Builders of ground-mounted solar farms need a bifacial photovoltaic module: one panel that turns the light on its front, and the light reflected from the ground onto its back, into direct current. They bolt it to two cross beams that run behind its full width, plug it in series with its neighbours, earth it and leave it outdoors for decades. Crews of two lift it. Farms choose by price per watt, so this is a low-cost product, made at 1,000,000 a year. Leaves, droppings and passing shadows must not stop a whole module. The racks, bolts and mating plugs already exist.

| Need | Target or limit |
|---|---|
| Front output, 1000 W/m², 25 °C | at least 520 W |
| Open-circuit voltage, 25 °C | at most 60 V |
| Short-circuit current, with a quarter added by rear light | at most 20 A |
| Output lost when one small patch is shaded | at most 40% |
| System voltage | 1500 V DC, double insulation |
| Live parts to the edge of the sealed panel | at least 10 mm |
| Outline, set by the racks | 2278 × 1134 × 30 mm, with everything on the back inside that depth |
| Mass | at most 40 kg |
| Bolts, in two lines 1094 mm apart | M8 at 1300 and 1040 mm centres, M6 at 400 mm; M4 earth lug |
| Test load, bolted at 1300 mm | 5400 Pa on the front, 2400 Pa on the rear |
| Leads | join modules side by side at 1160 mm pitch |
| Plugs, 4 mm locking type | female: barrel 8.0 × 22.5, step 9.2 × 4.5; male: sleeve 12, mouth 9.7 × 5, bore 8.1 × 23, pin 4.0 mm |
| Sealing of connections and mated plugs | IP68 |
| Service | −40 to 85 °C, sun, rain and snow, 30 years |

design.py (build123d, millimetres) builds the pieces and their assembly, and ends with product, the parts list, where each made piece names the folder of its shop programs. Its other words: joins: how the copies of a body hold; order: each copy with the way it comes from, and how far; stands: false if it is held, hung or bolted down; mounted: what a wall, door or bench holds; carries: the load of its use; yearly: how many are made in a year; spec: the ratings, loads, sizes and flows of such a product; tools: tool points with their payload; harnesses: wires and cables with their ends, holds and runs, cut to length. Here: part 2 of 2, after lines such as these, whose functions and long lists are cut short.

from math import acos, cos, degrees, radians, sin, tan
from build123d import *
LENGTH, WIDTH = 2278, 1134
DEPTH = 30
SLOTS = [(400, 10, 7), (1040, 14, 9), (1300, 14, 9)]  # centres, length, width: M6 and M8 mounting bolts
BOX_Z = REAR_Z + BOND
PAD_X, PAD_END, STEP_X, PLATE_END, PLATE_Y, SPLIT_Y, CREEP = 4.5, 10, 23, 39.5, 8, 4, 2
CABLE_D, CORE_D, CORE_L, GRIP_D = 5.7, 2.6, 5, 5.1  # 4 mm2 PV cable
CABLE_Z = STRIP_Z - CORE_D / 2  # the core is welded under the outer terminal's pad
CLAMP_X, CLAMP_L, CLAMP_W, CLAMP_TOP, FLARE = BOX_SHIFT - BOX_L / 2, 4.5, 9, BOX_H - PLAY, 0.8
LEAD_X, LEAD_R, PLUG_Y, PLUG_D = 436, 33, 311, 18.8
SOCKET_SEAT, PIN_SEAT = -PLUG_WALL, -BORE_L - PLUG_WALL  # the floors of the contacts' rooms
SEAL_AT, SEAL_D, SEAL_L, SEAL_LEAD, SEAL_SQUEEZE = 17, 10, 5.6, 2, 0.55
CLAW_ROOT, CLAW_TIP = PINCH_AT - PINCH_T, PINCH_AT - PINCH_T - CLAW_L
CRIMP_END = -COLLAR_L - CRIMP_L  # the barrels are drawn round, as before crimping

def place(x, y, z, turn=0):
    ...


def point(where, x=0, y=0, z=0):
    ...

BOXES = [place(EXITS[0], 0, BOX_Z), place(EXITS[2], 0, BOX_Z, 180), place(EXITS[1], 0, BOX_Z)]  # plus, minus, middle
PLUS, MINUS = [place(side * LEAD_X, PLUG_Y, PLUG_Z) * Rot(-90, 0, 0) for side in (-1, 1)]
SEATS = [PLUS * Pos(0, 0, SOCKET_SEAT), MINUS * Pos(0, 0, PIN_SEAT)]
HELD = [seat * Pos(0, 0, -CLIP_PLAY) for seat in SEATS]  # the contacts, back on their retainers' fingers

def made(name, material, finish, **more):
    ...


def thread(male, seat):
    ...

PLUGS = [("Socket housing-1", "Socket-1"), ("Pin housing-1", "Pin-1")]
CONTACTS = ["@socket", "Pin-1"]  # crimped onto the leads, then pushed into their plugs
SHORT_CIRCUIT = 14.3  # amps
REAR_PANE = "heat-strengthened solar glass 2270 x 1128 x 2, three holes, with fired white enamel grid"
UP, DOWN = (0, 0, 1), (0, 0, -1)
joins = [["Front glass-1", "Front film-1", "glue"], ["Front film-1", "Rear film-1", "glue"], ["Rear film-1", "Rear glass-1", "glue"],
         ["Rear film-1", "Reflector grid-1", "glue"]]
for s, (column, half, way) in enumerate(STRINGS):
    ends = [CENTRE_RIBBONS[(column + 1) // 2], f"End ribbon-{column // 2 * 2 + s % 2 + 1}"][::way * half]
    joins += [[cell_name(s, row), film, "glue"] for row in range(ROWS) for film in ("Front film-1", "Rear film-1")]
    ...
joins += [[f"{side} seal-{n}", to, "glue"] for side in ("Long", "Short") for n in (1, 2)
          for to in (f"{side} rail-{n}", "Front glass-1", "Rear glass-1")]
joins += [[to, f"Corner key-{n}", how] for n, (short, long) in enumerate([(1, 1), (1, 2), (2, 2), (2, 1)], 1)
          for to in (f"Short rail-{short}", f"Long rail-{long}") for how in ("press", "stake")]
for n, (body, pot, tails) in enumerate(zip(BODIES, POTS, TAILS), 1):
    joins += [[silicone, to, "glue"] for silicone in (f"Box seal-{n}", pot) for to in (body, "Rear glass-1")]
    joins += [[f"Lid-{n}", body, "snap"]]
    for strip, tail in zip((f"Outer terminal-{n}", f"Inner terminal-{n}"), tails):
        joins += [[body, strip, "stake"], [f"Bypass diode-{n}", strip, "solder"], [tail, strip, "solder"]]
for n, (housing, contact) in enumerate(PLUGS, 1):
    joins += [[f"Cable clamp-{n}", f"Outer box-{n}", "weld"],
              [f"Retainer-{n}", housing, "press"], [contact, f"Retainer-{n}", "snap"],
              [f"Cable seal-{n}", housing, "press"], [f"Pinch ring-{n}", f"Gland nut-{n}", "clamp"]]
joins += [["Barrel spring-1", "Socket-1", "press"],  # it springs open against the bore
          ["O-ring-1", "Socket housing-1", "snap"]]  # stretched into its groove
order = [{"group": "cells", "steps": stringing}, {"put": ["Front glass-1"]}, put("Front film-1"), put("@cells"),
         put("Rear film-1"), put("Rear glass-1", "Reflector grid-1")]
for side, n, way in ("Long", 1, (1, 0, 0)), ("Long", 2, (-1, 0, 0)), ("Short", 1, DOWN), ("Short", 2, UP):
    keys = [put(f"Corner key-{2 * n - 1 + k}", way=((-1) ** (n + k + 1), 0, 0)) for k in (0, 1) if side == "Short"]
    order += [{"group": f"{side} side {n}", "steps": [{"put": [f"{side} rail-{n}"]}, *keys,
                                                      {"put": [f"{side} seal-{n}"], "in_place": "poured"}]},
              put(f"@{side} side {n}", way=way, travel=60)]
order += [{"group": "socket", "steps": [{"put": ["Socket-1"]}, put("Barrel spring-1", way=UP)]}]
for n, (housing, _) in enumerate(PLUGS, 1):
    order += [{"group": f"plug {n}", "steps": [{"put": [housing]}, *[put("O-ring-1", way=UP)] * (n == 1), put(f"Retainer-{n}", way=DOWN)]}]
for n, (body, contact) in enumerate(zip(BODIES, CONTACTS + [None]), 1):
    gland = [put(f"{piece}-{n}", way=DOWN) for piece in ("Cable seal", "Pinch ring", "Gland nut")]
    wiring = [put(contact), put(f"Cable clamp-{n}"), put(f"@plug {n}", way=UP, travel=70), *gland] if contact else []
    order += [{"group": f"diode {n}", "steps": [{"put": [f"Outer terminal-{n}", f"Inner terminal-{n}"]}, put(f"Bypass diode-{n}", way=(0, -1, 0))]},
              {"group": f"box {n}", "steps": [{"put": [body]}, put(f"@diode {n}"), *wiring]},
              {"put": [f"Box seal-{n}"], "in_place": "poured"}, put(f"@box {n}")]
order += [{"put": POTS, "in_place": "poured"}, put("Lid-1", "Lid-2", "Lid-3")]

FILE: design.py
def lead(n, name, side, length):
    """Welded to the outer terminal through the floor's slot, and crimped into the contact; clamp and claws take the pull."""
    box, seat, out = BOXES[n - 1], SEATS[n - 1], [-side, 0, 0]
    bend = [point(place(side * (LEAD_X - LEAD_R + LEAD_R * sin(radians(a))), LEAD_R * (1 - cos(radians(a))), BOX_Z + CABLE_Z))
            for a in range(0, 91, 15)]
    return {"name": f"{name} lead", "after": CONTACTS[n - 1],
            "ends": {"box": {"on": f"Outer terminal-{n}", "by": "weld", "at": point(box, 1 - PAD_END, 0, CABLE_Z), "out": out},
                     "plug": {"on": PLUGS[n - 1][1], "drawn": PLUGS[n - 1][0], "by": "MC4", "at": point(HELD[n - 1], z=CRIMP_END), "out": DOWN}},
            "holds": {"clamp": {"by": f"Cable clamp-{n}", "at": point(box, CLAMP_X + CLAMP_L / 2, 0, CABLE_Z), "along": out},
                      "gland": {"by": f"Pinch ring-{n}", "at": point(seat, z=CLAW_TIP + 0.3), "along": UP},
                      "seal": {"by": f"Cable seal-{n}", "at": point(seat, z=-SEAL_AT - SEAL_L / 2), "along": UP}},
            "runs": [["box", 12.5, "clamp"], {"via": ["clamp", length, *bend, "gland"], "dressed": True}, ["gland", 11, "seal", 9, "plug"]],
            "cables": [{"kind": "4 mm2 PV cable", "d": CABLE_D, "from": "box", "to": "plug",
                        "cores": [[name, "1", "1", "black", SHORT_CIRCUIT]]}]}


product = {
    "name": "Bifacial half-cell PV module",
    "yearly": 1000000,
    "pieces": {
        **made("Long rail", "aluminium 6061-T6", "anodised aluminium", set=True),
        **made("Short rail", "aluminium 6061-T6", "anodised aluminium", set=True),
        **made("Corner key", "aluminium 6063-T6", "aluminium"),
        # The edge silicone is a grade rated for 50% movement either way
        **made("Long seal", "silicone", "white plastic"),
        **made("Short seal", "silicone", "white plastic"),
        "Front glass": {"bought": "heat-strengthened low-iron solar glass 2270 x 1128 x 2", "material": "glass", "finish": "clear"},
        "Rear glass": {"bought": REAR_PANE, "material": "glass", "finish": "clear"},
        "Reflector grid": {"bought": REAR_PANE, "material": "glass", "finish": "white paint"},
        **made("Front film", "rubber EPDM", "clear"),
        **made("Rear film", "rubber EPDM", "clear"),
        "Half cell": {"bought": "bifacial n-type solar half cell 182 x 91, 0.72 V 7.15 A", "material": "crystal silicon",
                      "finish": "#19181f plastic", "grams": 5},
        **made("Cell wire", "copper ETP", "tin"),
        **made("End wire", "copper ETP", "tin"),
        **made("Straight wire", "copper ETP", "tin"),
        **made("End ribbon", "copper ETP", "tin"),
        **made("Link ribbon", "copper ETP", "tin", set=True),
        **made("Lead ribbon", "copper ETP", "tin", set=True),
        **made("Outer box", "PBT-GF30 V0", "black plastic", set=True),
        **made("Middle box", "PBT-GF30 V0", "black plastic", set=True),
        **made("Cable clamp", "PBT-GF30 V0", "black plastic"),
        **made("Lid", "PC V0", "black plastic"),
        **made("Outer terminal", "copper ETP", "tin"),
        **made("Inner terminal", "copper ETP", "tin"),
        "Bypass diode": {"bought": "Schottky PV bypass diode 50 A 45 V, 4.6 W, junction 200 C, TO-263AB", "finish": "black plastic", "grams": 1.5},
        **made("Box seal", "silicone", "white plastic"),
        # The potting is a two-part silicone rubber, filled to conduct 0.7 W/mK
        **made("Plus potting", "silicone", "white plastic"),
        **made("Minus potting", "silicone", "white plastic"),
        **made("Middle potting", "silicone", "white plastic"),
        **made("Socket housing", "PA6 V0", "black plastic", threads=thread(True, SOCKET_SEAT)),
        **made("Pin housing", "PA6 V0", "black plastic", threads=thread(True, PIN_SEAT)),
        **made("Gland nut", "PA6 V0", "black plastic", threads=thread(False, 0)),
        **made("Pinch ring", "PA6 V0", "black plastic", flexible=True),
        **made("Retainer", "PA6 V0", "black plastic"),
        **made("Cable seal", "silicone", "black rubber"),
        **made("Socket", "copper ETP", "tin"),
        **made("Pin", "copper ETP", "tin"),
        **made("Barrel spring", "beryllium copper", "tin", flexible=True),
        "O-ring": {"bought": "ORING 7.5x1.2", "material": "silicone", "finish": "red rubber"},
    },
    "joins": joins,
    "order": order,
    "harnesses": [lead(1, "Plus", -1, 309), lead(2, "Minus", 1, 286)],
    "stands": False,
    "mounted": ["Long rail-1", "Long rail-2"],
    # Test loads, 1.5 x the design loads. Bolted at 1300 to two cross beams, onto which snow bends the glass
    "carries": [{"on": ["Front glass-1"], "newtons": round(5400e-6 * LENGTH * WIDTH), "way": [0, 1, 0]},  # snow, 5400 Pa
                {"on": ["Rear glass-1"], "newtons": round(2400e-6 * LENGTH * WIDTH), "way": [0, -1, 0]}],  # wind, 2400 Pa
    # The watts are its output, and a box loses its 4.6 W (0.32 V, hot) only while its diode bypasses shaded cells
    # IP68 holds for the potted boxes and for plugs that are mated; the mounting holes are slots
    "spec": {"size": [WIDTH, DEPTH, LENGTH], "grams": 32000, "volts": 52, "system_volts": 1500, "amps": SHORT_CIRCUIT,
             "watts": 585, "watts_lost": 4.6, "cooling": "AN", "ip": "IP68",
             "swap": {"pull": DOWN, "grip": "Socket housing-1", "release": "latch", "live": False, "tools": True},
             "mates": [["Socket housing-1", "PV female", point(PLUS), UP], ["Pin housing-1", "PV male", point(MINUS), UP],
                       *[[f"Long rail-{n}", f"holes {centres}"] for n in (1, 2) for centres, _, _ in SLOTS]]},
}
